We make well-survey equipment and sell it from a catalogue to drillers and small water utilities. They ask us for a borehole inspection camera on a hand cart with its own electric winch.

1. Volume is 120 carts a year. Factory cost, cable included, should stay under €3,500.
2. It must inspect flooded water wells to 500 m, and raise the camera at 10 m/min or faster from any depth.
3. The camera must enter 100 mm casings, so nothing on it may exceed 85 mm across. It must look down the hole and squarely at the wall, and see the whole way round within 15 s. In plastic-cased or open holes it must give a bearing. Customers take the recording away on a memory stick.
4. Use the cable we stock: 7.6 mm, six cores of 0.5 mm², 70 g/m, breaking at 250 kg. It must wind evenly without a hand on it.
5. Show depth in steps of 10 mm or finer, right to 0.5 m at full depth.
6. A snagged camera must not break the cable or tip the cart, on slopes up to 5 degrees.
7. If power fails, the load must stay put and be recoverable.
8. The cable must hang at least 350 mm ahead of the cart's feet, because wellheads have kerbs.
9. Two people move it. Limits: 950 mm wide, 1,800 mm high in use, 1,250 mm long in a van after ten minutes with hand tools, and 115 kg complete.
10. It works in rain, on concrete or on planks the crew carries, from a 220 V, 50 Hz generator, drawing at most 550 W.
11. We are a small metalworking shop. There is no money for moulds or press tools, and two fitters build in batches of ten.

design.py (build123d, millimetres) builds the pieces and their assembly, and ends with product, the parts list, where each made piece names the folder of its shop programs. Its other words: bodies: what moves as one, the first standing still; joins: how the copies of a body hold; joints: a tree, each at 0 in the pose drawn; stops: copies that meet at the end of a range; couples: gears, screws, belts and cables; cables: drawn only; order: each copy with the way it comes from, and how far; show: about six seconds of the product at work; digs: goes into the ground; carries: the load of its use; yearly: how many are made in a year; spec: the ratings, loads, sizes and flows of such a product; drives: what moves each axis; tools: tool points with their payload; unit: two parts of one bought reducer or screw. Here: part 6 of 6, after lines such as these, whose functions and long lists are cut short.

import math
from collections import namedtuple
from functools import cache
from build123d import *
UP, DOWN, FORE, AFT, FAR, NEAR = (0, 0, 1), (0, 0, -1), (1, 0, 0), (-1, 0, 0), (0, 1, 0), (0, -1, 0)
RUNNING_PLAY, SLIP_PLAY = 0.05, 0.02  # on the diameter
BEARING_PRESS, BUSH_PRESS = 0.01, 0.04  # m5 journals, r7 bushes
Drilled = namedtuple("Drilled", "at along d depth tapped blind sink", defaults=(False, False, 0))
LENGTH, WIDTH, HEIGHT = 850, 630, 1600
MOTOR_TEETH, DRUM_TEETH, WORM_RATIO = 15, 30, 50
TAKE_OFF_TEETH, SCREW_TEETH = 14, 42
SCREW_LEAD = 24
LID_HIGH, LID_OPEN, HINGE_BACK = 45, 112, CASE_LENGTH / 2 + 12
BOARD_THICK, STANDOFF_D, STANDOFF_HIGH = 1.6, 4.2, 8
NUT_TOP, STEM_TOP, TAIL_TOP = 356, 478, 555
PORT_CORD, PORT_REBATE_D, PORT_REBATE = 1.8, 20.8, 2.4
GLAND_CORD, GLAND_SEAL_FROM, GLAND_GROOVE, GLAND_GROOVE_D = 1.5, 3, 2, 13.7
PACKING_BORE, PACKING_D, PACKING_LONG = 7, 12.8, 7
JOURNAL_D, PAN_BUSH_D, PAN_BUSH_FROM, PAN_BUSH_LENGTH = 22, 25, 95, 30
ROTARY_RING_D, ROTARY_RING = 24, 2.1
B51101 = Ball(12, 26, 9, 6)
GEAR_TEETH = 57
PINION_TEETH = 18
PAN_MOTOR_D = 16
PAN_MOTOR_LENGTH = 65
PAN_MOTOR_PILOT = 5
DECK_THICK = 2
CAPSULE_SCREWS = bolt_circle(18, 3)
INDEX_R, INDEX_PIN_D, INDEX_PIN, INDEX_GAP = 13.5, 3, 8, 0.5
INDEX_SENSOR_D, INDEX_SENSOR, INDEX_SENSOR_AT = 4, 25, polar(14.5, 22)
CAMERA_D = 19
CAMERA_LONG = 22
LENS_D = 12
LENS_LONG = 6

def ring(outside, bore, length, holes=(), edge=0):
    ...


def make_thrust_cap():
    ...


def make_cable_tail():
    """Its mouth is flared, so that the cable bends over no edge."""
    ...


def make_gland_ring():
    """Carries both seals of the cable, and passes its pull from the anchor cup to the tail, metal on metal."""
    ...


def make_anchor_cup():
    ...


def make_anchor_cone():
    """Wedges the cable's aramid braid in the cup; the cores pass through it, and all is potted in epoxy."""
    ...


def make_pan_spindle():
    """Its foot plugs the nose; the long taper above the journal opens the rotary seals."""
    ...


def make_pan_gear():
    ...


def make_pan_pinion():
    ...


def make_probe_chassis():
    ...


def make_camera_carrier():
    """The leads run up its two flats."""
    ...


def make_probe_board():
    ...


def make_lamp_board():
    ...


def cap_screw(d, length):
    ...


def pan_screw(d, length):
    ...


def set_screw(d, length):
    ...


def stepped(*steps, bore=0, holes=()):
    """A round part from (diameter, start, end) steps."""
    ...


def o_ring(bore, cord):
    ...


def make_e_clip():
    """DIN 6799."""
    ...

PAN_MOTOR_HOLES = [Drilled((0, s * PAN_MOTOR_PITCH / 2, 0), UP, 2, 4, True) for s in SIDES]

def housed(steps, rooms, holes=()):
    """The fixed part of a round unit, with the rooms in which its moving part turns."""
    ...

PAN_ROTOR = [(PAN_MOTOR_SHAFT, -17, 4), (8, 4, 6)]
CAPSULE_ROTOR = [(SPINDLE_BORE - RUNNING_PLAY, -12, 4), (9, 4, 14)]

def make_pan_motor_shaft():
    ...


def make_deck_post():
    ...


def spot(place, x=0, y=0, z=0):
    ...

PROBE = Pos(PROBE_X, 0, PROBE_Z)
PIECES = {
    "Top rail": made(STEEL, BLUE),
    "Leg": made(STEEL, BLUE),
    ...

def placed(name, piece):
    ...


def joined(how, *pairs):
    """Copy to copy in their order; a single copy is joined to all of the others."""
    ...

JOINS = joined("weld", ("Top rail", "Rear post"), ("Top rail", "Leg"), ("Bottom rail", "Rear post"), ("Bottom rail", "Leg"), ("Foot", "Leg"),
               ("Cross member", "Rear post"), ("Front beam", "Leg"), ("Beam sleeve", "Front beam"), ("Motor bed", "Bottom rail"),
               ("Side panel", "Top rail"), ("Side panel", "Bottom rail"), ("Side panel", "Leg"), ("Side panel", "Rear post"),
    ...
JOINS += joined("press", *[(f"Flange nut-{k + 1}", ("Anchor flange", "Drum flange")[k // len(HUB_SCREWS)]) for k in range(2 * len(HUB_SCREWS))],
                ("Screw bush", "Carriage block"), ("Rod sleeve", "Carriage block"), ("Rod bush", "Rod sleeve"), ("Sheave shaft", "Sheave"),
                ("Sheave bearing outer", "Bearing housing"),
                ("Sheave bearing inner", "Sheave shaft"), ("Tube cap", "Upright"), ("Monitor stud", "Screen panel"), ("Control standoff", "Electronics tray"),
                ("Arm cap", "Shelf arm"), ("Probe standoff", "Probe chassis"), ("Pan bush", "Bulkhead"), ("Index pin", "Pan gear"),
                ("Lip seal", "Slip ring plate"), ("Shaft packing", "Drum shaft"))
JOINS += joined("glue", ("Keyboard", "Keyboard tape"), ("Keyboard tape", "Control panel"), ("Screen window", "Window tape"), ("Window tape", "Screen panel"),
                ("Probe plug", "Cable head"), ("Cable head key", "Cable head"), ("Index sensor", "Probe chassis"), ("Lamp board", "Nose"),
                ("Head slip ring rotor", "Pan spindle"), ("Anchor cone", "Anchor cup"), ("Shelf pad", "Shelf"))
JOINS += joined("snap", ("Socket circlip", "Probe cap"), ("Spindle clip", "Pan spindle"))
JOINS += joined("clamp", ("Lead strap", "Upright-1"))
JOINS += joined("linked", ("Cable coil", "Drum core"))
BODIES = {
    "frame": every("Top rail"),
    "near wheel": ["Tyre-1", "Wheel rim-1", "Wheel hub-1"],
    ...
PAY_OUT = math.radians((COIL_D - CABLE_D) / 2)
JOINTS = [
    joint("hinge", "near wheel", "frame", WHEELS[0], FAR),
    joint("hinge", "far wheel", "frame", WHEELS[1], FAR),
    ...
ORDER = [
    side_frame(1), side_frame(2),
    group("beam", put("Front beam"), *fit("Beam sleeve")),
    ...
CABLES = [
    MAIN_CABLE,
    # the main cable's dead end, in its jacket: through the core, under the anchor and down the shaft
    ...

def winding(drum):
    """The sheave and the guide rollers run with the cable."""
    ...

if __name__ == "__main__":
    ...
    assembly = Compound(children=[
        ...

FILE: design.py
        *placed("Cable packing", ring(PACKING_D, PACKING_BORE, PACKING_LONG)),  # Cable packing
        *placed("Gland ring", make_gland_ring()),  # Gland ring
        *placed("Gland seal", o_ring(13.5, GLAND_CORD)),  # Gland seal
        *placed("Anchor cone", make_anchor_cone()),  # Anchor cone
        *placed("Anchor cup", make_anchor_cup()),  # Anchor cup
        *placed("Cable tail", make_cable_tail()),  # Cable tail
        *placed("Rotary seal ring", ring(ROTARY_RING_D, JOURNAL_D - RUNNING_PLAY, ROTARY_RING)),  # Rotary seal ring
        *placed("Rotary seal", o_ring(23.6, PORT_CORD)),  # Rotary seal
        *placed("Pan bush", ring(PAN_BUSH_D + BUSH_PRESS, JOURNAL_D, PAN_BUSH_LENGTH)),  # Pan bush
        *placed("Thrust bearing lower", stepped((B51101.outside, 0, B51101.split), bore=B51101.bore)),  # Thrust bearing lower
        *placed("Thrust bearing upper", stepped((B51101.outside, B51101.split, B51101.wide), bore=B51101.bore + 1)),  # Thrust bearing upper
        *placed("Thrust cap", make_thrust_cap()),  # Thrust cap
        *placed("Thrust cap screw", cap_screw(4, 20)),  # Thrust cap screw
        *placed("Pan spindle", make_pan_spindle()),  # Pan spindle
        *placed("Spindle clip", make_e_clip()),  # Spindle clip
        *placed("Index pin", stepped((INDEX_PIN_D + BEARING_PRESS, 0, INDEX_PIN))),  # Index pin
        *placed("Index sensor", stepped((INDEX_SENSOR_D, 0, INDEX_SENSOR))),  # Index sensor
        *placed("Pan gear", make_pan_gear()),  # Pan gear
        *placed("Gear set screw", set_screw(4, 5)),  # Gear set screw

        *placed("Pan pinion", make_pan_pinion()),  # Pan pinion
        *placed("Pinion set screw", set_screw(2.5, 3)),  # Pinion set screw
        *placed("Pan motor", housed([(PAN_MOTOR_D, 0, PAN_MOTOR_LENGTH), (PAN_MOTOR_PILOT, -DECK_THICK, 0)], PAN_ROTOR, PAN_MOTOR_HOLES)),  # Pan motor
        *placed("Pan motor shaft", make_pan_motor_shaft()),  # Pan motor shaft
        *placed("Pan motor screw", pan_screw(2, 5)),  # Pan motor screw
        *placed("Deck post", make_deck_post()),  # Deck post
        *placed("Probe chassis", make_probe_chassis()),  # Probe chassis
        *placed("Deck screw", pan_screw(3, 6)),  # Deck screw
        *placed("Head slip ring stator", housed([(24, 0, 2), (12.5, 2, 18)], CAPSULE_ROTOR, [Drilled((x, y, 0), UP, 2.4, 2) for x, y in CAPSULE_SCREWS])),  # Head slip ring stator
        *placed("Head slip ring rotor", stepped(*CAPSULE_ROTOR)),  # Head slip ring rotor
        *placed("Capsule screw", pan_screw(2, 4)),  # Capsule screw
        *placed("Probe standoff", ring(STANDOFF_D, 3, STANDOFF_HIGH)),  # Probe standoff
        *placed("Probe board", make_probe_board()),  # Probe board
        *placed("Probe board screw", pan_screw(3, 6)),  # Probe board screw
        *placed("Camera carrier", make_camera_carrier()),  # Camera carrier
        *placed("Carrier screw", cap_screw(3, 30)),  # Carrier screw
        *placed("Camera", stepped((CAMERA_D - RUNNING_PLAY, -CAMERA_LONG, 0), (LENS_D, 0, LENS_LONG))),  # Camera
        *placed("Camera set screw", set_screw(3, 6)),  # Camera set screw
        *placed("Lamp board", make_lamp_board()),  # Lamp board
    ])

product = {
    "name": "Borehole inspection camera winch cart",
    "yearly": 120,
    "pieces": {name: piece if "bought" in piece else {"folder": name.lower().replace(" ", "_"), **piece} for name, piece in PIECES.items()},
    "bodies": BODIES,
    "joins": JOINS + joined("rests", ("Case", "Shelf pad")),
    "joints": JOINTS,
    "stops": [{"joint": "lid", "at": at, "between": ["Case lid-1", "Case-1"]} for at in (0, LID_OPEN)],
    "couples": [
        {"follows": "reducer output", "drive": "drum", "between": ["Motor sprocket-1", "Drum sprocket-1"], "belt": "Drive chain-1", "ratio": DRUM_TEETH / MOTOR_TEETH},
        {"follows": "winch rotor", "drive": "reducer output", "ratio": WORM_RATIO, "between": ["Reducer worm-1", "Reducer output-1"], "unit": True},
        {"follows": "diamond screw", "drive": "drum", "between": ["Screw sprocket-1", "Take off sprocket-1"], "belt": "Level wind chain-1",
         "ratio": TAKE_OFF_TEETH / SCREW_TEETH},
        {"follows": "carriage", "drive": "diamond screw", "ratio": -SCREW_LEAD / 360, "between": ["Pawl-1", "Diamond screw-1"]},
        # On the top layer; the cable paid out per degree falls to 59% of this on the first layer
        {"follows": "depth", "drive": "drum", "ratio": PAY_OUT, "drum": "Cable coil-1"},
        {"follows": "pan pinion", "drive": "head pan", "ratio": -GEAR_TEETH / PINION_TEETH, "between": ["Pan pinion-1", "Pan gear-1"]},
    ],
    # Drum: the motor gives 2.1 N m x 50 x 2 at 62% = 130 N m at 18 rpm, 13 to 22 m/min; the controller's current limit holds that to 85, and 80
    # for good. A snagged probe is pulled with 750 N on the first layer; on 5 degrees the cart tips at 940 N. The hanging cable and probe ask 47 N m at most,
    # which keys and chain bring to the self-locking worm and the brake, with nothing between that can slip.
    # Head: 0.5 N m x 57 / 18 at 90%, 4.7 rpm. At 500 m its seals and bearings ask 0.95 N m.
    "drives": [{"joint": "drum", "by": ["Winch motor-1", "Winch motor rotor-1"], "rated": 80, "peak": 85, "speed": 108, "brake": True},
               {"joint": "head pan", "by": ["Pan motor-1", "Pan motor shaft-1"], "rated": 1.4, "peak": 2, "speed": 28}],
    "tools": [{"on": "Cable tail-1", "at": spot(PROBE, 0, 0, TAIL_TOP), "payload_kg": 35}],
    "carries": [{"on": ["Sheave-1"], "newtons": 500}],
    "digs": BODIES["probe"] + BODIES["head"] + BODIES["pan pinion"],
    "cables": CABLES,
    "order": ORDER,
    "show": [{"light": True, "seconds": 0.3}, {"move": {**winding(36), "head pan": 360}, "seconds": 1.5},
             {"move": {**winding(450), "head pan": 540}, "seconds": 2.1}, {"move": {**winding(0), "head pan": 720}, "seconds": 2.1}],
    "spec": {"size": [None, None, HEIGHT], "grams": 115000, "volts": 220, "watts": 550, "depth_m": 500, "use": "outdoor"},
}
